We want a small round air cylinder in our range, for machine builders who push, clamp and lift things on packing and assembly machines. Double-acting, bore 40, stroke 100, with a pivot at the rear. Plan on 30,000 a year. It's a cheap product: customers swap a worn one and nobody repairs it. We make components on our own lines and can pay for tooling, but other strokes will follow, so as few pieces as possible should change with the stroke.

It has to fit what customers already have. At the rear that's a bracket with a 12 mm pin and room for a 20 mm tongue. Instead, they may use feet or a panel, 3 to 5 mm thick with a 30 mm hole, at either end, held by an M30x2 nut. The rod takes M12x1.25 clevises. Both ports face the same way and take R1/4 taper fittings. Our strap-on reed switches must see the piston from outside. Without fittings it should pass through a 55 mm circle, be no longer than 300 mm with the rod in, and weigh under 1 kg.

Air is filtered, 1.5 to 10 bar, and every cylinder must stand 15 bar. Surroundings run from -20 to 70 °C, and nobody will oil it. At 5 bar it should move loads up to 32 kg, which run on their own guides, in any direction. It should also run at up to 800 mm/s and stop at its own ends. The stroke may be up to 1 mm long, never short.

## Design

**1. What the air and the load do**

- The bore gives 1,257 mm² for pushing. A 16 mm rod leaves 1,056 mm² for pulling. At 5 bar that is 628 N and 528 N; at 10 bar the push is 1,257 N.
- A 32 kg load weighs 314 N. That is half the push and 59% of the pull, so there is force left to accelerate it either way.
- At 15 bar the air tries to part each cover from the barrel: 1.5 MPa × π/4 × 41.5² = 2.0 kN, taken at the joint's seal.
- The hard case is the end of the stroke. With 0.4 kg of rod and piston, 32 kg at 800 mm/s carries 32.4 × 0.8² / 2 = 10.4 J.

**2. Holding the covers on inside a 55 mm circle**

Tie rods lose on room. Beside a 45 mm barrel an M5 rod sits at least 25 mm from the axis, and its nut adds 4 mm, which makes a 58 mm circle. Screwed covers fit, but where the thread starts decides where the port ends up, and the ports must line up.

I roll the joint instead. Nobody opens this cylinder, and a fixture can line up the ports first. The barrel's end is thinned from 2.5 to 1.75 mm and turned in at 60 degrees, into a groove with a 39 mm root. A lip of the cover is then laid over it. At proof the groove's flank bears 2,030 N / 153 mm² = 13 MPa.

A rolled rim springs back a little, so it can't be the seal. An O-ring on each spigot seals the joint, squeezed 0.3 mm of its 1.5 mm cord.

**3. A barrel that switches can see through**

A carbon steel tube would hide the piston's magnet from the switches. With the same wall it would also add about 240 g and bring the cylinder to 1.06 kg. I take drawn aluminium 6061-T4, soft enough to roll. At proof the hoop stress in the thinned, pressurised part is 1.5 × 20.75 / 1.75 = 18 MPa. The bore is hard anodised and polished for the seal.

**4. Stopping at the ends, cheaply**

Air cushions would absorb more, but they need sleeves, extra seals and an adjusting screw at each end. For a cheap cylinder I choose a TPU ring in each cover, standing 1.5 mm proud.

With a modulus of about 50 MPa, a ring takes some 2,950 N/mm and stores 2,950 × 1.5² / 2 = 3.3 J before metal meets. The thrust at 10 bar uses 1,257 N × 1.5 mm = 1.9 J. I allow 1.2 J for the moving mass. That is 32 kg at 270 mm/s, or 3.4 kg at 800 mm/s. This is the design's main compromise.

A 32 kg load coming down adds 314 N × 1.5 mm = 0.5 J. At 5 bar and room temperature that fits, since the thrust then uses only 0.9 J: 2.6 J in all. At 10 bar it doesn't: 3.6 J is more than the ring stores, so the stiffer bumpers of section 10 must be sized for it. Fully squashed, the ring presses on its cover with 2,950 × 1.5 = 4.4 kN, more than proof pressure does. On the rolled joint's flank that is 4,400 / 153 mm² = 29 MPa.

**5. Nesting the insides to save length**

The stub (27), nose (16) and rod end (30) take 73 mm. A 300 mm limit then leaves 127 mm for covers and piston besides the stroke. I use 92:

- The magnet lies under the piston's wear ring, not beside it.
- The piston bolt's head dips through the rear bumper into the cavity that the port feeds.
- The bush sits partly in the nose.

The piston comes out 22.9 mm long, and the cylinder 265 mm with the rod in.

**6. Rod and guides**

The rod is C45, ground and hard chromed. Buckling doesn't size it: taking the whole 353 mm from pivot to tip as a bare rod, π²EI/L² is about 52 kN. Its 16 mm leaves a shoulder behind the M12 thread and metal round an M8 tapped hole.

A PTFE-lined bush in the front cover and a wear ring on the piston guide it without oiling. Fully out, their middles are only 49 mm apart and the tip is 145 mm beyond the bush. A side force at the tip therefore reaches the bush nearly four times over, so the load does need its own guides.

An M8 bolt at 10 N m clamps piston to rod with about 10 / (0.2 × 0.008) = 6.3 kN. A fully squashed bumper gives 4.4 kN.

**7. Pivot, threads and ports**

- The tongue is part of the rear cover, 20 mm across its flats. At a hard stop with 10 bar the 12 mm pin takes the bumper's 4.4 kN less the air's force on the far cover, about 3.4 kN: 3,400 / (12 × 19) = 15 MPa.
- The M30 threads run out 2 mm from the shoulder, so the full diameter centres a bracket. A 5 mm plate and the 8 mm nut use 13 of the nose's 16 mm.
- The front cover has 41 mm flats, the nut's own spanner size. The cover can be held there, so the torque stays out of the rolled joint.
- Each port is a parallel Rp1/4 thread, in which an R1/4 taper fitting seals. A 4.5 mm passage leads inward. At 800 mm/s the air in it moves at 1,257 × 800 / 15.9 = 63 m/s.

The cylinder itself has no cables. Hoses, fittings and throttles are the customer's.

**8. Making 30,000 a year**

- **Barrel:** bought as drawn tube; only the ends are turned. The rims are masked during hard anodising, because the hard film would crack when rolled.
- **Covers:** turned from 6061-T6 bar, then milled, threaded and anodised. About half the bar becomes chips. Die casting would save metal, but pores can leak and the usual casting alloys are too brittle for a rolled lip.
- **Piston:** 6061-T6, with outside, grooves and socket turned in one chucking so that they run true.
- **Rod:** bright bar, turned, milled, ground and plated.
- **Bumpers and wear ring:** injection moulded in TPU and PA6. All strokes share the moulds.
- **Nuts:** cold formed and tapped.
- **Bought:** seals, O-rings, bush, magnet halves, bolt and label.

Only the barrel and the rod change length with the stroke.

**9. Putting it together**

1. Press the bush into the front cover from inside, down to its shoulder. Fold in the greased rod seal.
2. Snap a bumper into each cover and fit the spigot O-rings.
3. Fit the rod's O-ring, push on the piston and tighten the bolt with threadlocker, holding the rod by its flats.
4. Fit the piston seal and both magnet halves, then spring the wear ring over the magnet.
5. Slide the front cover over the rod. The reduced neck keeps the edges of the flats off the seal.
6. Slide the greased barrel over the piston. Its 20 degree taper leads the seal in.
7. Push on the rear cover, line up the ports and try the travel. Roll the barrel's rims, then the covers' lips.
8. Leak-test both ways, then add nuts and label.

Service is replacement of the whole cylinder.

**10. Check against the brief**

| Target | Verdict |
|---|---|
| Bore 40, stroke 100, +1/0 | Missed when hot. At nominal size and room temperature it is 100.1 mm free and 100.9 mm at 10 bar. Only 0.1 mm is left at either limit for length tolerances and for softer bumpers at 70 °C, and TPU loses more than the 13% of stiffness that uses it up. The bumpers must be stiffer, which loads the rolled joint and piston bolt harder, most of all at -20 °C, so both must be checked again: at 1.5 times the stiffness a fully squashed ring gives 6.6 kN, more than the bolt's clamp. Stiffness and free stroke have to be worked out with the tolerances |
| 55 mm circle | Met: 46 mm over the mounting nut |
| 300 mm, rod in | Met: 265 mm |
| Under 1 kg | Met by estimate: 0.82 kg |
| Pin, brackets, clevis, fittings | Met; one M30 nut is supplied, so feet at both ends need a second |
| Ports in line | Met, set by the fixture |
| Reed switches | To be tested; the magnet is 4.3 mm below the surface |
| 32 kg at 5 bar | Met by estimate at room temperature, on its own guides and at up to 270 mm/s. Not shown at 70 °C: lowering the load takes 2.6 of the bumper's 3.3 J, so losing 21% of its stiffness uses up the rest. The hot stiffness has to be worked out |
| 800 mm/s, stopping at its own ends | To be tested: by estimate it holds up to 3.4 kg, with almost nothing to spare at 10 bar |
| 32 kg and 800 mm/s together | Missed: 10.4 J against 1.2 J. The load needs shock absorbers. Question to the buyer: will that do, or should we work out whether air cushions can manage it, at more length and cost? |
| 15 bar | Stresses are low; the rolled joint is to be tested |
| Running from 1.5 bar | To be tested, for seal friction |
| -20 to 70 °C, no oiling | Missed at 70 °C and 10 bar: the bumpers need 3.1 of their 3.3 J even at room temperature. Their new stiffness must cover this as well as the stroke. The rest is to be tested; TPU softens when hot, the bumper has little energy to spare, and the PA6 wear ring swells in damp air |
| Few pieces per stroke | Met: two |
| Cheap | Not costed |

Two more limits: there is no brake, so a raised load can drop when the air is dumped. Instructions packed with every cylinder, which aren't in the model yet, must tell machine builders who lift with it to fit a pilot-operated check valve, with a manual vent, in the port whose air carries the load. The valve can leak slowly, so they must also call for a prop before anyone works beneath the load. The T6 lip has to bend 30 degrees without cracking, which needs rolling samples.

The model below doesn't yet have the stiffer bumpers or the instructions. Both hold up its release; so does the question about air cushions, until the buyer has answered it.

design.py (build123d, millimetres) builds the pieces and their assembly, and ends with product, the parts list, where each made piece names the folder of its shop programs. Its other words: bodies: what moves as one, the first standing still; joins: how the copies of a body hold; joints: a tree, each at 0 in the pose drawn; flexible: thin and springy; stops: copies that meet at the end of a range; order: each copy with the way it comes from, and how far; show: about six seconds of the product at work; stands: false if it is held, hung or bolted down; mounted: what a wall, door or bench holds; set: formed after fitting; part_of: the larger machine; yearly: how many are made in a year; spec: the ratings, loads, sizes and flows of such a product; drives: what moves each axis; tools: tool points with their payload.

FILE: design.py
"""Double-acting round air cylinder with rear pivot: bore 40, stroke 100, bumpers, magnetic piston, rolled joints."""

import math

from build123d import *


# Body
BORE = 40  # H9: mirror-drawn, hard anodised, then polished to Ra 0.4 or finer
STROKE = 100  # +1.0/0
TRAVEL = STROKE + 0.1  # bumper to bumper; at 10 bar the two bumpers give 0.8 more
BODY_D = 45
BODY_L = 92 + STROKE  # shoulder to shoulder
COVER_L = 22
EDGE = 0.5  # broken edges and lead-ins
LEAD_ANGLE = 20  # lead-in wherever a seal or the bush passes

# Mounting threads and pivot
MOUNT_D = 30  # M30x2, nose and stub
MOUNT_PITCH = 2
MOUNT_CHAMFER = 1.5
MOUNT_RUNOUT = 2  # no relief: the full diameter runs to the shoulder and centres a foot or panel
NOSE_L = 16
STUB_L = 27
STUB_FLATS = 20  # +-0.07
PIVOT_D = 12  # H7, for a 12 pin
PIVOT_FROM_END = 12
PIVOT_FROM_SHOULDER = STUB_L - PIVOT_FROM_END
COVER_FLATS = 41  # takes the same spanner as the mounting nut
COVER_FLAT_L = 8

# Ports: an R1/4 taper fitting seals on the thread, so there is no spot face; depths run from the top of the body
PORT_D = 13.16
PORT_PITCH = 1.337
PORT_MOUTH = 14.5
PORT_FROM_SHOULDER = 11
PORT_THREAD_L = 11  # full thread, as long as the longest R1/4 end
PORT_RELIEF_D = 13.5  # the thread runs out freely, so a fitting meets no unfinished turn
PORT_DEPTH = 12.5
PASSAGE_D = 4.5
REAR_CAVITY_D = 18
FRONT_CAVITY_D = 18.4  # passes the bush and 67 mm2 of air round the rod; the port's floor, 0.8 thick, bears no pressure
CAVITY_END = 6.5  # rear cover, from its shoulder
DRILL_POINT = 118

# Rolled joint; lengths run from the inner end of the cover's body
SPIGOT_L = 11
SOCKET_D = 41.5  # the barrel's thinned end
SPIGOT_D = SOCKET_D - 0.08  # slides in
JOINT_RING_BORE = 38.5
JOINT_GROOVE_D = 39.1
JOINT_RING_AT = 8.2
ROLL_ANGLE = 60
ROLL_ROOT_D = 39
ROLL_START = 4.5  # where the barrel turns in
NOTCH_DEPTH = 1.8  # turned behind the cover's lip; it opens as the roller lays the lip over the barrel
NOTCH_LEAN = 0.3
NOTCH_FLOOR = 0.6  # a blade's width in place of a sharp root
LIP_CREST = 3.4
LIP_TIP = 4.1
BUTT = 2.45  # where barrel and lip butt before rolling; the straight rim holds the metal of the rolled one
COLLAR_D = 47  # before rolling the lip stands upright, as a thin collar of the same volume
COLLAR_T = 1  # at its edge
ROLL_SLOPE = math.tan(math.radians(ROLL_ANGLE))
ROLL_TIP = ROLL_START - (BODY_D - ROLL_ROOT_D) / 2 / ROLL_SLOPE
ROLL_KNEE = ROLL_START + (BODY_D - SOCKET_D) / 2 * math.tan(math.radians(ROLL_ANGLE / 2))
ROLL_HEEL = ROLL_KNEE - (SOCKET_D - ROLL_ROOT_D) / 2 / ROLL_SLOPE
LEAD_SLOPE = math.tan(math.radians(LEAD_ANGLE))
SOCKET_TAPER = (SOCKET_D - BORE) / 2 / LEAD_SLOPE
COVER_END = COVER_L + SPIGOT_L
BARREL_SPAN = BODY_L - 2 * COVER_L

# Bumpers and their recesses
RECESS_MOUTH_D = 29
RECESS_D = 30.6
RECESS_LIP = 1.5
RECESS_DEPTH = 4.5
BUMPER_PROUD = 1.5
BUMPER_PLAY = 0.2
BUMPER_BORE = 19.4
BUMPER_SLOTS = 4  # let air reach the whole piston while it rests
BUMPER_SLOT_W = 3
BUMPER_H = RECESS_DEPTH + BUMPER_PROUD
BUMPER_FLANGE_H = RECESS_DEPTH - RECESS_LIP - BUMPER_PLAY / 2
DRAFT = 1  # moulded pieces

# Rod
ROD_SIZE = 16
ROD_D = ROD_SIZE - 0.08  # as ground: f8 with 20 microns of chrome
ROD_OUT = 30  # tip to nose face, retracted
ROD_THREAD_D = 12  # M12x1.25
ROD_PITCH = 1.25
ROD_THREAD_L = 21
ROD_END_L = 22.5  # tip to shoulder
ROD_RELIEF_D = 10.3
ROD_CHAMFER = 1
SHOULDER_LEAD = ROD_CHAMFER / math.tan(math.radians(30))
ROD_NECK_D = 15.5  # keeps the flats' edges off the seal as the rod goes in
ROD_NECK_L = 6.5
ROD_FLATS = 14
ROD_FLAT_L = 5.5
ORING_BORE = 13
ORING_CORD = 1.5  # all three O-rings
ORING_GROOVE_D = 13.6
ORING_GROOVE_W = 2  # all three grooves
ORING_AT = 3.5  # from the rod's inner end
BOLT_D = 8  # ISO 4762 M8, tightened to 10 N m with threadlocker
BOLT_PITCH = 1.25
BOLT_L = 30
BOLT_HEAD_D = 13
BOLT_HEAD_H = 8
BOLT_KEY = 6
BOLT_HOLE = 8.4  # ISO 273 fine
BOLT_MOUTH = 9.2  # just clears the fillet under the head
BOLT_DRILL = 6.8
BOLT_TAP_L = 17
BOLT_DRILL_L = 21

# Rod guide; lengths run from the nose face
ROD_BORE = 16.5
WIPER_BORE = 18.2  # backs the seal's heel
ROD_GROOVE_AT = 2
ROD_GROOVE_W = 4.5
ROD_GROOVE_D = 22
BUSH_AT = 9
BUSH_D = 18  # ISO 3547 seat, H7; the bush is sold about 0.05 oversize and closes to 15.99 to 16.06 in it
BUSH_L = 12
BUSH_JOINT = 0.2
ROD_SEAL_W = 4.2
ROD_SEAL_SQUEEZE = 0.25  # each lip stands out by this before fitting

# Piston; lengths run from its rear face
PISTON_L = BODY_L - TRAVEL - 2 * (COVER_END + BUMPER_PROUD)
PISTON_D = 39.3
PISTON_SOCKET_L = 7  # takes the rod's end
GUIDE_AT = 9  # middle of wear ring and magnet
WEAR_SEAT_D = 36.7
WEAR_W = 10
WEAR_T = 1.5
WEAR_GAP = 2
GREASE_W = 3
GREASE_DEPTH = 0.2
MAGNET_SEAT_D = 25
MAGNET_BORE = 25.2
MAGNET_D = 36.4
MAGNET_W = 5
RING_PLAY = 0.3  # wear ring and magnet in their grooves
PISTON_SEAL_AT = 18.2
PISTON_GROOVE_D = 31
PISTON_GROOVE_W = 3.7
PISTON_SEAL_W = 3.2
PISTON_SEAL_SQUEEZE = 0.4  # at crown and feet
FACE_GROOVE_D = 33  # round-bottomed relief in the rear face
FACE_GROOVE_W = 3
FACE_GROOVE_DEPTH = 2

# Nuts
MOUNT_NUT_FLATS = 41
MOUNT_NUT_CORNERS = 46
MOUNT_NUT_T = 8
MOUNT_NUT_FACE_D = 40
MOUNT_NUT_FACE_H = 0.5
MOUNT_NUT_MOUTH = 31
ROD_NUT_FLATS = 17
ROD_NUT_CORNERS = 19.2
ROD_NUT_T = 7
ROD_NUT_FACE_D = 16.4
ROD_NUT_MOUTH = 13
NUT_SLOPE = math.tan(math.radians(30))

# Label
LABEL_L = 40
LABEL_W = 17
LABEL_T = 0.1
LABEL_R = 1

# Places along the axis, from the pivot
EXTENDED = 4
AXIS_Z = BODY_D / 2
REAR_X = PIVOT_FROM_SHOULDER
FRONT_X = REAR_X + BODY_L
MIDDLE_X = REAR_X + BODY_L / 2
NOSE_X = FRONT_X + NOSE_L
TIP_X = NOSE_X + ROD_OUT + EXTENDED
PISTON_X = REAR_X + COVER_END + BUMPER_PROUD + EXTENDED
ROD_X = PISTON_X + PISTON_L - PISTON_SOCKET_L
ROD_L = TIP_X - ROD_X
ROD_SHOULDER = ROD_L - ROD_END_L
MOUNT_NUT_X = FRONT_X + 2  # both nuts are run on loose, as delivered: they tighten on the user's bracket and clevis
ROD_NUT_X = TIP_X - 15.5
MOUNT_NUT_TURN = 15
ROD_NUT_TURN = 25
ROD_TURN = 45

UP = (Align.CENTER, Align.CENTER, Align.MIN)
DOWN = (Align.CENTER, Align.CENTER, Align.MAX)


def half_section(*corners):
    """A sketch to revolve about z, from (radius, z) corners."""
    with BuildSketch(Plane.XZ) as section:
        Polygon(*corners, align=None)
    return section.sketch


def band(inner_d, outer_d, start, width):
    """The half section of a plain ring or groove."""
    return half_section((inner_d / 2, start), (outer_d / 2, start), (outer_d / 2, start + width), (inner_d / 2, start + width))


def drill_point(d):
    return d / 2 / math.tan(math.radians(DRILL_POINT / 2))


def rims(builder, d, *heights):
    """The circular edges of diameter d about z, at those heights."""
    return builder.edges().filter_by(GeomType.CIRCLE).filter_by(
        lambda e: abs(e.radius - d / 2) < 0.001 and any((e.arc_center - Vector(0, 0, z)).length < 0.001 for z in heights))


def cover_body(rolled):
    """What both covers share. The shoulder is at z = 0, the spigot points to +z and the port to +x."""
    r, root = BODY_D / 2, ROLL_ROOT_D / 2
    if rolled:
        lip = [(r, LIP_CREST), (r - (ROLL_START - LIP_TIP) * ROLL_SLOPE, LIP_TIP), (root, ROLL_TIP)]
    else:
        lip = [(COLLAR_D / 2, BUTT - COLLAR_T), (COLLAR_D / 2, BUTT), (root, BUTT)]
    joint = [(r, 0), (r - NOTCH_DEPTH, NOTCH_LEAN), (r - NOTCH_DEPTH, NOTCH_LEAN + NOTCH_FLOOR), *lip, (root, ROLL_HEEL), (SPIGOT_D / 2, ROLL_KNEE)]
    with BuildPart() as body:
        revolve(half_section((0, 0), (r, 0), *[(radius, COVER_L + s) for radius, s in joint], (SPIGOT_D / 2, COVER_END), (0, COVER_END)), Axis.Z)
        # O-ring groove in the spigot
        revolve(band(JOINT_GROOVE_D, BODY_D, COVER_L + JOINT_RING_AT - ORING_GROOVE_W / 2, ORING_GROOVE_W), Axis.Z, mode=Mode.SUBTRACT)
        # Undercut recess for the bumper
        with Locations((0, 0, COVER_END)):
            Cylinder(RECESS_MOUTH_D / 2, RECESS_DEPTH, align=DOWN, mode=Mode.SUBTRACT)
        with Locations((0, 0, COVER_END - RECESS_LIP)):
            Cylinder(RECESS_D / 2, RECESS_DEPTH - RECESS_LIP, align=DOWN, mode=Mode.SUBTRACT)
        chamfer(rims(body, BODY_D, 0) + rims(body, SPIGOT_D, COVER_END) + rims(body, RECESS_MOUTH_D, COVER_END), EDGE)
        # Flat-floored port, its passage to the cavity, and its thread relief
        with Locations(Plane.YZ.offset(r).shift_origin((r, 0, PORT_FROM_SHOULDER))):
            CounterSinkHole(PORT_D / 2, PORT_MOUTH / 2, PORT_DEPTH, counter_sink_angle=90)
            Hole(PASSAGE_D / 2, r - REAR_CAVITY_D / 4)
            with Locations((0, 0, -PORT_DEPTH)):
                Cylinder(PORT_RELIEF_D / 2, PORT_DEPTH - PORT_THREAD_L, align=UP, mode=Mode.SUBTRACT)
    return body.part


def make_rear_cover(rolled=True):
    with BuildPart() as cover:
        add(cover_body(rolled))
        # Threaded stub with two flats
        Cylinder(MOUNT_D / 2, STUB_L, align=DOWN)
        chamfer(rims(cover, MOUNT_D, -STUB_L), MOUNT_CHAMFER)
        with BuildSketch():
            with GridLocations(0, STUB_FLATS + MOUNT_D, 1, 2):
                Rectangle(MOUNT_D, MOUNT_D)
        extrude(amount=-STUB_L, mode=Mode.SUBTRACT)
        chamfer(cover.edges().filter_by(Axis.X).group_by(Axis.Z)[0], EDGE)
        # Pivot hole, chamfered at both flats
        for side in (1, -1):
            with Locations(Plane((0, side * STUB_FLATS / 2, -PIVOT_FROM_SHOULDER), z_dir=(0, side, 0))):
                CounterSinkHole(PIVOT_D / 2, PIVOT_D / 2 + EDGE, STUB_FLATS, counter_sink_angle=90)
        # Drilled cavity: it meets the passage and takes the head of the piston bolt
        revolve(half_section((0, CAVITY_END - drill_point(REAR_CAVITY_D)), (REAR_CAVITY_D / 2, CAVITY_END),
                             (REAR_CAVITY_D / 2, COVER_END), (0, COVER_END)), Axis.Z, mode=Mode.SUBTRACT)
    return cover.part


def make_front_cover(rolled=True):
    bush_end = BUSH_AT + BUSH_L - NOSE_L
    runout = (BODY_D - COVER_FLATS) / 2
    with BuildPart() as cover:
        add(cover_body(rolled))
        # Threaded nose
        Cylinder(MOUNT_D / 2, NOSE_L, align=DOWN)
        chamfer(rims(cover, MOUNT_D, -NOSE_L), MOUNT_CHAMFER)
        # Rod bore, bush seat with its lead-in, and the cavity that carries air along the rod
        revolve(half_section((0, -NOSE_L), (ROD_BORE / 2, -NOSE_L), (ROD_BORE / 2, BUSH_AT - NOSE_L), (BUSH_D / 2, BUSH_AT - NOSE_L),
                             (BUSH_D / 2, bush_end), (FRONT_CAVITY_D / 2, bush_end + (FRONT_CAVITY_D - BUSH_D) / 2 / LEAD_SLOPE),
                             (FRONT_CAVITY_D / 2, COVER_END), (0, COVER_END)), Axis.Z, mode=Mode.SUBTRACT)
        # Seal groove, and the mouth that its wiper stands in
        with Locations((0, 0, -NOSE_L)):
            Cylinder(WIPER_BORE / 2, ROD_GROOVE_AT, align=UP, mode=Mode.SUBTRACT)
        with Locations((0, 0, ROD_GROOVE_AT - NOSE_L)):
            Cylinder(ROD_GROOVE_D / 2, ROD_GROOVE_W, align=UP, mode=Mode.SUBTRACT)
        chamfer(rims(cover, WIPER_BORE, -NOSE_L) + rims(cover, FRONT_CAVITY_D, COVER_END - RECESS_DEPTH), EDGE)
        # Spanner flats that run out at 45 degrees
        with BuildSketch(Plane.YZ):
            Polygon((COVER_FLATS / 2, 0), (BODY_D / 2 + EDGE, 0), (BODY_D / 2 + EDGE, COVER_FLAT_L + runout + EDGE),
                    (COVER_FLATS / 2, COVER_FLAT_L), align=None)
            mirror(about=Plane.YZ)
        extrude(amount=BODY_D / 2, both=True, mode=Mode.SUBTRACT)
    return cover.part


def make_barrel(rolled=True):
    """Centred on z = 0."""
    end = BARREL_SPAN / 2
    if rolled:
        rim = [(SOCKET_D / 2, ROLL_KNEE), (ROLL_ROOT_D / 2, ROLL_HEEL), (ROLL_ROOT_D / 2, ROLL_TIP), (BODY_D / 2, ROLL_START)]
    else:
        rim = [(SOCKET_D / 2, BUTT + EDGE / LEAD_SLOPE), (SOCKET_D / 2 + EDGE, BUTT), (BODY_D / 2, BUTT)]
    socket = [(BORE / 2, SPIGOT_L + SOCKET_TAPER), (SOCKET_D / 2, SPIGOT_L), *rim]
    with BuildPart() as barrel:
        revolve(half_section(*[(r, s - end) for r, s in socket], *[(r, end - s) for r, s in reversed(socket)]), Axis.Z)
    return barrel.part


def make_rod():
    """The inner end is at z = 0."""
    neck, flat_end = ROD_SHOULDER - ROD_NECK_L, ROD_SHOULDER - ROD_FLAT_L
    with BuildPart() as rod:
        revolve(half_section((0, 0), (ROD_D / 2, 0), (ROD_D / 2, neck - (ROD_D - ROD_NECK_D) / 2 / LEAD_SLOPE), (ROD_NECK_D / 2, neck),
                             (ROD_NECK_D / 2, ROD_SHOULDER - SHOULDER_LEAD), (ROD_NECK_D / 2 - ROD_CHAMFER, ROD_SHOULDER),
                             (ROD_THREAD_D / 2, ROD_SHOULDER), (ROD_THREAD_D / 2, ROD_L), (0, ROD_L)), Axis.Z)
        chamfer(rims(rod, ROD_THREAD_D, ROD_L), ROD_CHAMFER)
        chamfer(rims(rod, ROD_D, 0), EDGE)
        # Thread relief and O-ring groove
        revolve(band(ROD_RELIEF_D, ROD_SIZE, ROD_SHOULDER, ROD_END_L - ROD_THREAD_L), Axis.Z, mode=Mode.SUBTRACT)
        revolve(band(ORING_GROOVE_D, ROD_SIZE, ORING_AT - ORING_GROOVE_W / 2, ORING_GROOVE_W), Axis.Z, mode=Mode.SUBTRACT)
        # Four spanner flats that run out at 45 degrees
        for plane in (Plane.XZ, Plane.YZ):
            with BuildSketch(plane):
                Polygon((ROD_FLATS / 2, ROD_SHOULDER), (ROD_FLATS / 2, flat_end), (ROD_SIZE / 2, flat_end - (ROD_SIZE - ROD_FLATS) / 2),
                        (ROD_SIZE / 2, ROD_SHOULDER), align=None)
                mirror(about=Plane.YZ)
            extrude(amount=ROD_SIZE / 2, both=True, mode=Mode.SUBTRACT)
        # Tapped hole for the piston bolt
        revolve(half_section((0, 0), (BOLT_D / 2 + EDGE, 0), (BOLT_D / 2, EDGE), (BOLT_D / 2, BOLT_TAP_L), (BOLT_DRILL / 2, BOLT_TAP_L),
                             (BOLT_DRILL / 2, BOLT_DRILL_L), (0, BOLT_DRILL_L + drill_point(BOLT_DRILL))), Axis.Z, mode=Mode.SUBTRACT)
    return rod.part


def make_piston():
    """The rear face is at z = 0."""
    with BuildPart() as piston:
        Cylinder(PISTON_D / 2, PISTON_L, align=UP)
        # Grooves for wear ring, magnet and seal
        for d, at, width in ((WEAR_SEAT_D, GUIDE_AT, WEAR_W + RING_PLAY), (MAGNET_SEAT_D, GUIDE_AT, MAGNET_W + RING_PLAY),
                             (PISTON_GROOVE_D, PISTON_SEAL_AT, PISTON_GROOVE_W)):
            revolve(band(d, BORE, at - width / 2, width), Axis.Z, mode=Mode.SUBTRACT)
        # Socket for the rod, with a lead-in for the O-ring, and the bolt's hole
        with Locations((0, 0, PISTON_L)):
            CounterBoreHole(BOLT_HOLE / 2, ROD_SIZE / 2, PISTON_SOCKET_L, PISTON_L)
            Cone(ROD_SIZE / 2, ROD_SIZE / 2 + EDGE, EDGE / LEAD_SLOPE, align=DOWN, mode=Mode.SUBTRACT)
        chamfer(rims(piston, PISTON_D, 0, PISTON_L), EDGE)
        chamfer(rims(piston, BOLT_HOLE, 0), (BOLT_MOUTH - BOLT_HOLE) / 2)
        # Relief in the rear face
        with BuildSketch(Plane.XZ):
            with Locations((FACE_GROOVE_D / 2, 0)):
                SlotOverall(2 * FACE_GROOVE_DEPTH, FACE_GROOVE_W, rotation=90)
        revolve(axis=Axis.Z, mode=Mode.SUBTRACT)
    return piston.part


def make_wear_ring():
    """Split guide ring, centred on z = 0; its bore and gap are drafted from the middle to both edges, and side splits form its outside."""
    inner, outer, half = WEAR_SEAT_D / 2, WEAR_SEAT_D / 2 + WEAR_T, WEAR_W / 2
    lean = math.tan(math.radians(DRAFT / 2))
    with BuildPart() as ring:
        revolve(half_section((inner, 0), (outer - GREASE_DEPTH, 0), (outer - GREASE_DEPTH, GREASE_W / 2 - EDGE), (outer, GREASE_W / 2),
                             (outer, half), (inner + half * lean, half)), Axis.Z)
        with BuildSketch():
            with Locations((outer, 0)):
                Rectangle(4 * WEAR_T, WEAR_GAP)
        extrude(amount=half, taper=-DRAFT, mode=Mode.SUBTRACT)
        mirror(about=Plane.XY)
    return ring.part


def make_bumper():
    """It stands on the recess floor at z = 0; the flange snaps behind the recess lip."""
    lean = math.tan(math.radians(DRAFT))
    flange, nose, bore = (RECESS_D - BUMPER_PLAY) / 2, (RECESS_MOUTH_D - BUMPER_PLAY) / 2, BUMPER_BORE / 2
    with BuildPart() as bumper:
        revolve(half_section((bore, 0), (nose, 0), (flange - EDGE * lean, BUMPER_FLANGE_H - EDGE), (flange, BUMPER_FLANGE_H), (nose, BUMPER_FLANGE_H),
                             (nose - (BUMPER_H - BUMPER_FLANGE_H) * lean, BUMPER_H), (bore + BUMPER_H * lean, BUMPER_H)), Axis.Z)
        # Air slots across the striking face
        with BuildSketch(Plane.XY.offset(BUMPER_H)):
            with PolarLocations((bore + nose) / 2, BUMPER_SLOTS):
                Rectangle(2 * (nose - bore), BUMPER_SLOT_W)
        extrude(amount=-BUMPER_PROUD, taper=5 * DRAFT, mode=Mode.SUBTRACT)
    return bumper.part


def make_mounting_nut():
    """The washer face is at z = 0."""
    face, corner = MOUNT_NUT_FACE_D / 2, MOUNT_NUT_CORNERS / 2
    with BuildPart() as nut:
        with BuildSketch():
            RegularPolygon(MOUNT_NUT_FLATS / 2, 6, major_radius=False)
        extrude(amount=MOUNT_NUT_T)
        revolve(half_section((0, 0), (face, 0), (face, MOUNT_NUT_FACE_H), (corner, MOUNT_NUT_FACE_H), (corner, MOUNT_NUT_T - (corner - face) * NUT_SLOPE),
                             (face, MOUNT_NUT_T), (0, MOUNT_NUT_T)), Axis.Z, mode=Mode.INTERSECT)
        Hole(MOUNT_D / 2)
        chamfer(rims(nut, MOUNT_D, 0, MOUNT_NUT_T), (MOUNT_NUT_MOUTH - MOUNT_D) / 2)
    return nut.part


def make_rod_nut():
    face, corner = ROD_NUT_FACE_D / 2, ROD_NUT_CORNERS / 2
    drop = (corner - face) * NUT_SLOPE
    with BuildPart() as nut:
        with BuildSketch():
            RegularPolygon(ROD_NUT_FLATS / 2, 6, major_radius=False)
        extrude(amount=ROD_NUT_T)
        revolve(half_section((0, 0), (face, 0), (corner, drop), (corner, ROD_NUT_T - drop), (face, ROD_NUT_T), (0, ROD_NUT_T)), Axis.Z, mode=Mode.INTERSECT)
        Hole(ROD_THREAD_D / 2)
        chamfer(rims(nut, ROD_THREAD_D, 0, ROD_NUT_T), (ROD_NUT_MOUTH - ROD_THREAD_D) / 2)
    return nut.part


def make_piston_seal():
    """Compact two-way seal, centred on z = 0 and drawn free: a crown on the bore, a waist that flexes, two feet in the groove."""
    foot, crown = PISTON_GROOVE_D / 2 - PISTON_SEAL_SQUEEZE, BORE / 2 + PISTON_SEAL_SQUEEZE
    high, half = crown - foot, PISTON_SEAL_W / 2
    side = [(0.08, 0.2), (0, 0.5), (0.08, 1), (0.3, 1), (0.5, 0.5), (0.68, 1), (0.84, 1), (1, 0.3)]  # shares of height and half width
    with BuildPart() as seal:
        revolve(half_section(*[(foot + h * high, w * half) for h, w in side], *[(foot + h * high, -w * half) for h, w in reversed(side)]), Axis.Z)
    return seal.part


def make_rod_seal():
    """U-cup with a wiper, drawn free: its heel is at z = 0, its lips open to +z, and the wiper stands out to -z."""
    rod, groove, high = ROD_SIZE / 2, ROD_GROOVE_D / 2, ROD_SEAL_W
    wall = groove - rod
    with BuildPart() as seal:
        revolve(half_section((rod + 0.1 * wall, 0), (groove, 0), (groove, 0.5 * high), (groove + ROD_SEAL_SQUEEZE, 0.85 * high), (groove - 0.2 * wall, high),
                             (rod + 0.5 * wall, 0.55 * high), (rod + 0.2 * wall, high), (rod - ROD_SEAL_SQUEEZE, 0.85 * high), (rod + 0.1 * wall, 0.4 * high)), Axis.Z)
        revolve(half_section((rod + 0.1 * wall, 0), (rod - ROD_SEAL_SQUEEZE / 2, EDGE - ROD_GROOVE_AT), (rod + 0.2 * wall, EDGE - ROD_GROOVE_AT),
                             (rod + 0.35 * wall, 0)), Axis.Z)
    return seal.part


def make_rod_bush():
    with BuildPart() as bush:
        Cylinder(BUSH_D / 2, BUSH_L, align=UP)
        Hole(ROD_SIZE / 2)
        chamfer(bush.edges().filter_by(GeomType.CIRCLE), EDGE / 2)
        with Locations((0, BUSH_D / 2, 0)):
            Box(BUSH_JOINT, BUSH_D / 2, BUSH_L, align=UP, mode=Mode.SUBTRACT)  # the joint, at the side, out of the load
    return bush.part


def make_magnet_half():
    """Centred on z = 0, on the +x side."""
    with BuildPart() as magnet:
        with BuildSketch():
            Circle(MAGNET_D / 2)
            Circle(MAGNET_BORE / 2, mode=Mode.SUBTRACT)
        extrude(amount=MAGNET_W / 2, both=True)
        split(bisect_by=Plane.YZ.offset(RING_PLAY / 2))
    return magnet.part


def make_rod_o_ring():
    with BuildPart() as ring:
        Torus((ORING_BORE + ORING_CORD) / 2, ORING_CORD / 2)
    return ring.part


def make_joint_o_ring():
    with BuildPart() as ring:
        Torus((JOINT_RING_BORE + ORING_CORD) / 2, ORING_CORD / 2)
    return ring.part


def make_piston_bolt():
    with BuildPart() as bolt:
        Cylinder(BOLT_HEAD_D / 2, BOLT_HEAD_H, align=UP)
        Cylinder(BOLT_D / 2, BOLT_L, align=DOWN)
        chamfer(rims(bolt, BOLT_HEAD_D, BOLT_HEAD_H) + rims(bolt, BOLT_D, -BOLT_L), EDGE)
        with BuildSketch(Plane.XY.offset(BOLT_HEAD_H)):
            RegularPolygon(BOLT_KEY / 2, 6, major_radius=False)
        extrude(amount=-BOLT_HEAD_H / 2, mode=Mode.SUBTRACT)
    return bolt.part


def make_label():
    """A blank film that lies on the barrel, on the +x side."""
    with BuildPart() as label:
        with BuildSketch(Plane.YZ):
            RectangleRounded(LABEL_W, LABEL_L, LABEL_R)
        extrude(amount=BODY_D)
        Cylinder(BODY_D / 2 + LABEL_T, BARREL_SPAN, rotation=(0, 0, 180), mode=Mode.INTERSECT)
        Cylinder(BODY_D / 2, BARREL_SPAN, rotation=(0, 0, 180), mode=Mode.SUBTRACT)
    return label.part


def on_axis(x, way=1, turn=0):
    """The place at x on the cylinder's axis: a piece's z points forward (1) or back (-1), and its x up, turned about its z."""
    return Plane((x, 0, AXIS_Z), x_dir=(0, 0, 1), z_dir=(way, 0, 0)).location * Rot(0, 0, turn)


if __name__ == "__main__":
    bumper, joint_o_ring, magnet_half = make_bumper(), make_joint_o_ring(), make_magnet_half()
    assembly = Compound(children=[
        on_axis(MIDDLE_X) * make_barrel(),  # Barrel-1
        on_axis(REAR_X) * make_rear_cover(),  # Rear cover-1
        on_axis(FRONT_X, -1) * make_front_cover(),  # Front cover-1
        on_axis(REAR_X + COVER_END - RECESS_DEPTH) * bumper,  # Bumper-1
        on_axis(FRONT_X - COVER_END + RECESS_DEPTH, -1) * bumper,  # Bumper-2
        on_axis(REAR_X + COVER_L + JOINT_RING_AT) * joint_o_ring,  # Joint O-ring-1
        on_axis(FRONT_X - COVER_L - JOINT_RING_AT) * joint_o_ring,  # Joint O-ring-2
        on_axis(NOSE_X - BUSH_AT, -1) * make_rod_bush(),  # Rod bush-1
        on_axis(NOSE_X - ROD_GROOVE_AT, -1) * make_rod_seal(),  # Rod seal-1
        on_axis(MOUNT_NUT_X, turn=MOUNT_NUT_TURN) * make_mounting_nut(),  # Mounting nut-1
        on_axis(MIDDLE_X) * make_label(),  # Label-1
        on_axis(ROD_X, turn=ROD_TURN) * make_rod(),  # Rod-1
        on_axis(ROD_X + ORING_AT) * make_rod_o_ring(),  # Rod O-ring-1
        on_axis(PISTON_X) * make_piston(),  # Piston-1
        on_axis(PISTON_X, -1) * make_piston_bolt(),  # Piston bolt-1
        on_axis(PISTON_X + PISTON_SEAL_AT) * make_piston_seal(),  # Piston seal-1
        *[on_axis(PISTON_X + GUIDE_AT, turn=turn) * magnet_half for turn in (0, 180)],  # Magnet half
        on_axis(PISTON_X + GUIDE_AT, turn=90) * make_wear_ring(),  # Wear ring-1
        on_axis(ROD_NUT_X, turn=ROD_NUT_TURN) * make_rod_nut(),  # Rod nut-1
    ])


def thread(male, d, pitch, start, end):
    return {"male": male, "d": d, "pitch": pitch, "from": start, "to": end}


PORT_THREAD = thread(False, PORT_D, PORT_PITCH, [BODY_D / 2, 0, PORT_FROM_SHOULDER], [BODY_D / 2 - PORT_THREAD_L, 0, PORT_FROM_SHOULDER])
PISTON_AREA = math.pi * BORE**2 / 4
RATED_BAR, MOST_BAR, PROOF_BAR = 5, 10, 15
FORWARD, BACK = [1, 0, 0], [-1, 0, 0]
RETRACTED, FULLY_OUT = -EXTENDED, TRAVEL - EXTENDED

product = {
    "name": "Round pneumatic cylinder, bore 40, stroke 100, rear pivot",
    "yearly": 30000,
    "pieces": {
        "Barrel": {"folder": "barrel", "material": "aluminium 6061-T4", "finish": "satin anodised aluminium", "set": True},
        "Rear cover": {"folder": "rear_cover", "material": "aluminium 6061-T6", "finish": "anodised aluminium", "set": True,
                       "threads": [thread(True, MOUNT_D, MOUNT_PITCH, [0, 0, -STUB_L], [0, 0, -MOUNT_RUNOUT]), PORT_THREAD]},
        "Front cover": {"folder": "front_cover", "material": "aluminium 6061-T6", "finish": "anodised aluminium", "set": True,
                        "threads": [thread(True, MOUNT_D, MOUNT_PITCH, [0, 0, -NOSE_L], [0, 0, -MOUNT_RUNOUT]), PORT_THREAD]},
        # The rod's threaded tip is left unplated and dark
        "Rod": {"folder": "rod", "material": "steel C45", "finish": "chrome",
                "threads": [thread(True, ROD_THREAD_D, ROD_PITCH, [0, 0, ROD_L], [0, 0, ROD_L - ROD_THREAD_L]),
                            thread(False, BOLT_D, BOLT_PITCH, [0, 0, 0], [0, 0, BOLT_TAP_L])]},
        "Piston": {"folder": "piston", "material": "aluminium 6061-T6", "finish": "aluminium"},
        "Wear ring": {"folder": "wear_ring", "material": "PA6", "finish": "white plastic", "flexible": True},
        "Bumper": {"folder": "bumper", "material": "TPU", "finish": "#d8c58a plastic"},  # 95 Shore A
        "Mounting nut": {"folder": "mounting_nut", "material": "cold-heading steel C10C", "finish": "nickel steel",
                         "threads": [thread(False, MOUNT_D, MOUNT_PITCH, [0, 0, 0], [0, 0, MOUNT_NUT_T])]},
        "Rod nut": {"folder": "rod_nut", "material": "cold-heading steel C10C", "finish": "blackened steel",
                    "threads": [thread(False, ROD_THREAD_D, ROD_PITCH, [0, 0, 0], [0, 0, ROD_NUT_T])]},
        "Piston bolt": {"bought": f"ISO4762 M{BOLT_D}x{BOLT_L}", "finish": "blackened steel"},
        "Rod O-ring": {"bought": f"ORING {ORING_BORE}x{ORING_CORD}", "material": "rubber NBR", "finish": "black rubber"},
        "Joint O-ring": {"bought": f"ORING {JOINT_RING_BORE}x{ORING_CORD}", "material": "rubber NBR", "finish": "black rubber"},
        "Piston seal": {"bought": "compact double-acting pneumatic piston seal 40 x 31 x 3.2, NBR 70, 16 bar", "material": "rubber NBR",
                        "finish": "black rubber", "grams": 1.9},
        "Rod seal": {"bought": "pneumatic rod seal with wiper 16 x 22 x 4.2, NBR 70, 16 bar", "material": "rubber NBR", "finish": "black rubber", "grams": 0.9},
        "Rod bush": {"bought": "wrapped composite bush 16 x 18 x 12", "material": "mild steel strip with sintered bronze and PTFE lining",
                     "finish": "tin-plated steel", "grams": 4.8},
        "Magnet half": {"bought": "cylinder magnet half ring 36.4 x 25.2 x 5, magnetised along the axis", "material": "plastic-bonded ferrite",
                        "finish": "dark grey plastic", "grams": 5},
        "Label": {"bought": "self-adhesive polyester label 40 x 17", "material": "PET", "finish": "white plastic", "grams": 0.1},
    },
    "bodies": {
        "body": ["Barrel-1", "Rear cover-1", "Front cover-1", "Bumper-1", "Bumper-2", "Joint O-ring-1", "Joint O-ring-2",
                 "Rod bush-1", "Rod seal-1", "Mounting nut-1", "Label-1"],
        "rod": ["Rod-1", "Rod O-ring-1", "Piston-1", "Piston bolt-1", "Piston seal-1", "Magnet half-1", "Magnet half-2", "Wear ring-1", "Rod nut-1"],
    },
    "joins": [
        # Each rim of the barrel is rolled into a cover's groove and the cover's lip is rolled over it, for good
        ["Barrel-1", "Rear cover-1", "crimp"],
        ["Barrel-1", "Front cover-1", "crimp"],
        ["Rod bush-1", "Front cover-1", "press"],
        ["Bumper-1", "Rear cover-1", "snap"],
        ["Bumper-2", "Front cover-1", "snap"],
        ["Wear ring-1", "Piston-1", "snap"],  # the split ring is sprung into its seat and may creep round in it
        ["Label-1", "Barrel-1", "glue"],
    ],
    # Air drives the slide. The rod has no key, so it also spins freely, undriven.
    # The third axis is the pivot hole at x = 0, about y: its pin and range belong to the user's bracket, so it is no joint here
    "joints": [{"name": "rod", "type": "turn-slide", "on": "body", "moves": "rod", "at": [NOSE_X, 0, AXIS_Z], "axis": FORWARD, "range": [RETRACTED, FULLY_OUT]}],
    "stops": [{"joint": "rod.slide", "at": RETRACTED, "between": ["Piston-1", "Bumper-1"]},
              {"joint": "rod.slide", "at": FULLY_OUT, "between": ["Piston-1", "Bumper-2"]}],
    # Supply: filtered air at 1.5 to 10 bar from the user's 5/2 valve. The rear port extends the rod (628 N at 5 bar), the front port
    # retracts it (528 N). There are no electrics: the magnet works switches that the user straps to the barrel.
    "drives": [{"joint": "rod.slide", "by": ["Barrel-1", "Piston-1"], "rated": round(PISTON_AREA * RATED_BAR / 10),
                "peak": round(PISTON_AREA * MOST_BAR / 10), "speed": 800, "brake": False}],
    # Allowed energy at the end of the stroke: 1.2 J, which is 32 kg at 270 mm/s or 3.4 kg at 800 mm/s; beyond it the load needs its own shock absorbers.
    # A bumper (2950 N/mm over 1.5) stores 3.3 J before metal meets, of which the thrust at 10 bar takes 1.9 J.
    "tools": [{"on": "Rod-1", "at": [TIP_X, 0, AXIS_Z], "payload_kg": 32}],  # half the rated push; it runs on its own guides
    "order": [
        {"group": "piston and rod", "steps": [
            {"put": ["Rod-1"]},
            {"put": ["Rod O-ring-1"], "from": BACK, "travel": 10},
            {"put": ["Piston-1"], "from": BACK, "travel": 15},
            {"put": ["Piston bolt-1"], "from": BACK, "travel": 35},
            {"put": ["Piston seal-1"], "from": BACK, "travel": 35},
            {"put": ["Magnet half-1"], "from": [0, 0, 1], "travel": 25},
            {"put": ["Magnet half-2"], "from": [0, 0, -1], "travel": 25},
            {"put": ["Wear ring-1"], "from": BACK, "travel": 30}]},
        {"group": "front end", "steps": [
            {"put": ["Front cover-1"]},
            {"put": ["Rod bush-1"], "from": BACK, "travel": 45},
            {"put": ["Rod seal-1"], "from": FORWARD, "travel": 12},  # folded to pass the mouth
            {"put": ["Bumper-2"], "from": BACK, "travel": 10},
            {"put": ["Joint O-ring-2"], "from": BACK, "travel": 10}]},
        {"group": "rear end", "steps": [
            {"put": ["Rear cover-1"]},
            {"put": ["Bumper-1"], "from": FORWARD, "travel": 10},
            {"put": ["Joint O-ring-1"], "from": FORWARD, "travel": 10}]},
        {"put": ["@piston and rod"]},
        {"put": ["@front end"], "from": FORWARD, "travel": 90},
        {"put": ["Barrel-1"], "from": BACK, "travel": BARREL_SPAN + 10},
        {"put": ["@rear end"], "from": BACK, "travel": 25},
        # Here a fixture lines up the ports by the covers' flats, and both joints are rolled: first the rim, then the lip, by 30 degrees
        {"put": ["Mounting nut-1"], "from": FORWARD, "travel": 50},
        {"put": ["Rod nut-1"], "from": FORWARD, "travel": 20},
        {"put": ["Label-1"], "from": [0, 0, 1], "travel": 10},
    ],
    "show": [
        {"move": {"rod.slide": FULLY_OUT}, "seconds": 1.5},
        {"move": {"rod.turn": 90}, "seconds": 1},
        {"move": {"rod.slide": RETRACTED}, "seconds": 1.5},
        {"move": {"rod.slide": FULLY_OUT}, "seconds": 0.6},
        {"move": {"rod.turn": 0}, "seconds": 0.8},
        {"move": {"rod.slide": RETRACTED}, "seconds": 0.6},
    ],
    "part_of": "pneumatic machine",
    "stands": False,
    "mounted": ["Rear cover-1", "Front cover-1"],  # on two feet; it may also be held by the nose or the pivot alone
    "spec": {
        "size": [TIP_X + PIVOT_FROM_END, BODY_D, BODY_D],
        "grams": 820,
        "mates": [["Rear cover-1", "Rp1/4"], ["Front cover-1", "Rp1/4"], ["Rear cover-1", "M30x2"], ["Front cover-1", "M30x2"], ["Rod-1", "M12x1.25"]],
        "loads": [{"in": "Barrel-1", "bar": PROOF_BAR}, {"on": "Rod-1", "newtons": round(PISTON_AREA * MOST_BAR / 10), "way": BACK, "at": [TIP_X, 0, AXIS_Z]}],
        "flows": [
            {"of": "air", "bar": MOST_BAR, "bore": PASSAGE_D, "in": [REAR_X + PORT_FROM_SHOULDER, 0, BODY_D - 3], "out": [PISTON_X - EXTENDED / 2, 0, AXIS_Z + 14]},
            {"of": "air", "bar": MOST_BAR, "bore": PASSAGE_D, "in": [FRONT_X - PORT_FROM_SHOULDER, 0, BODY_D - 3], "out": [MIDDLE_X, 0, AXIS_Z + 14]},
        ],
    },
}
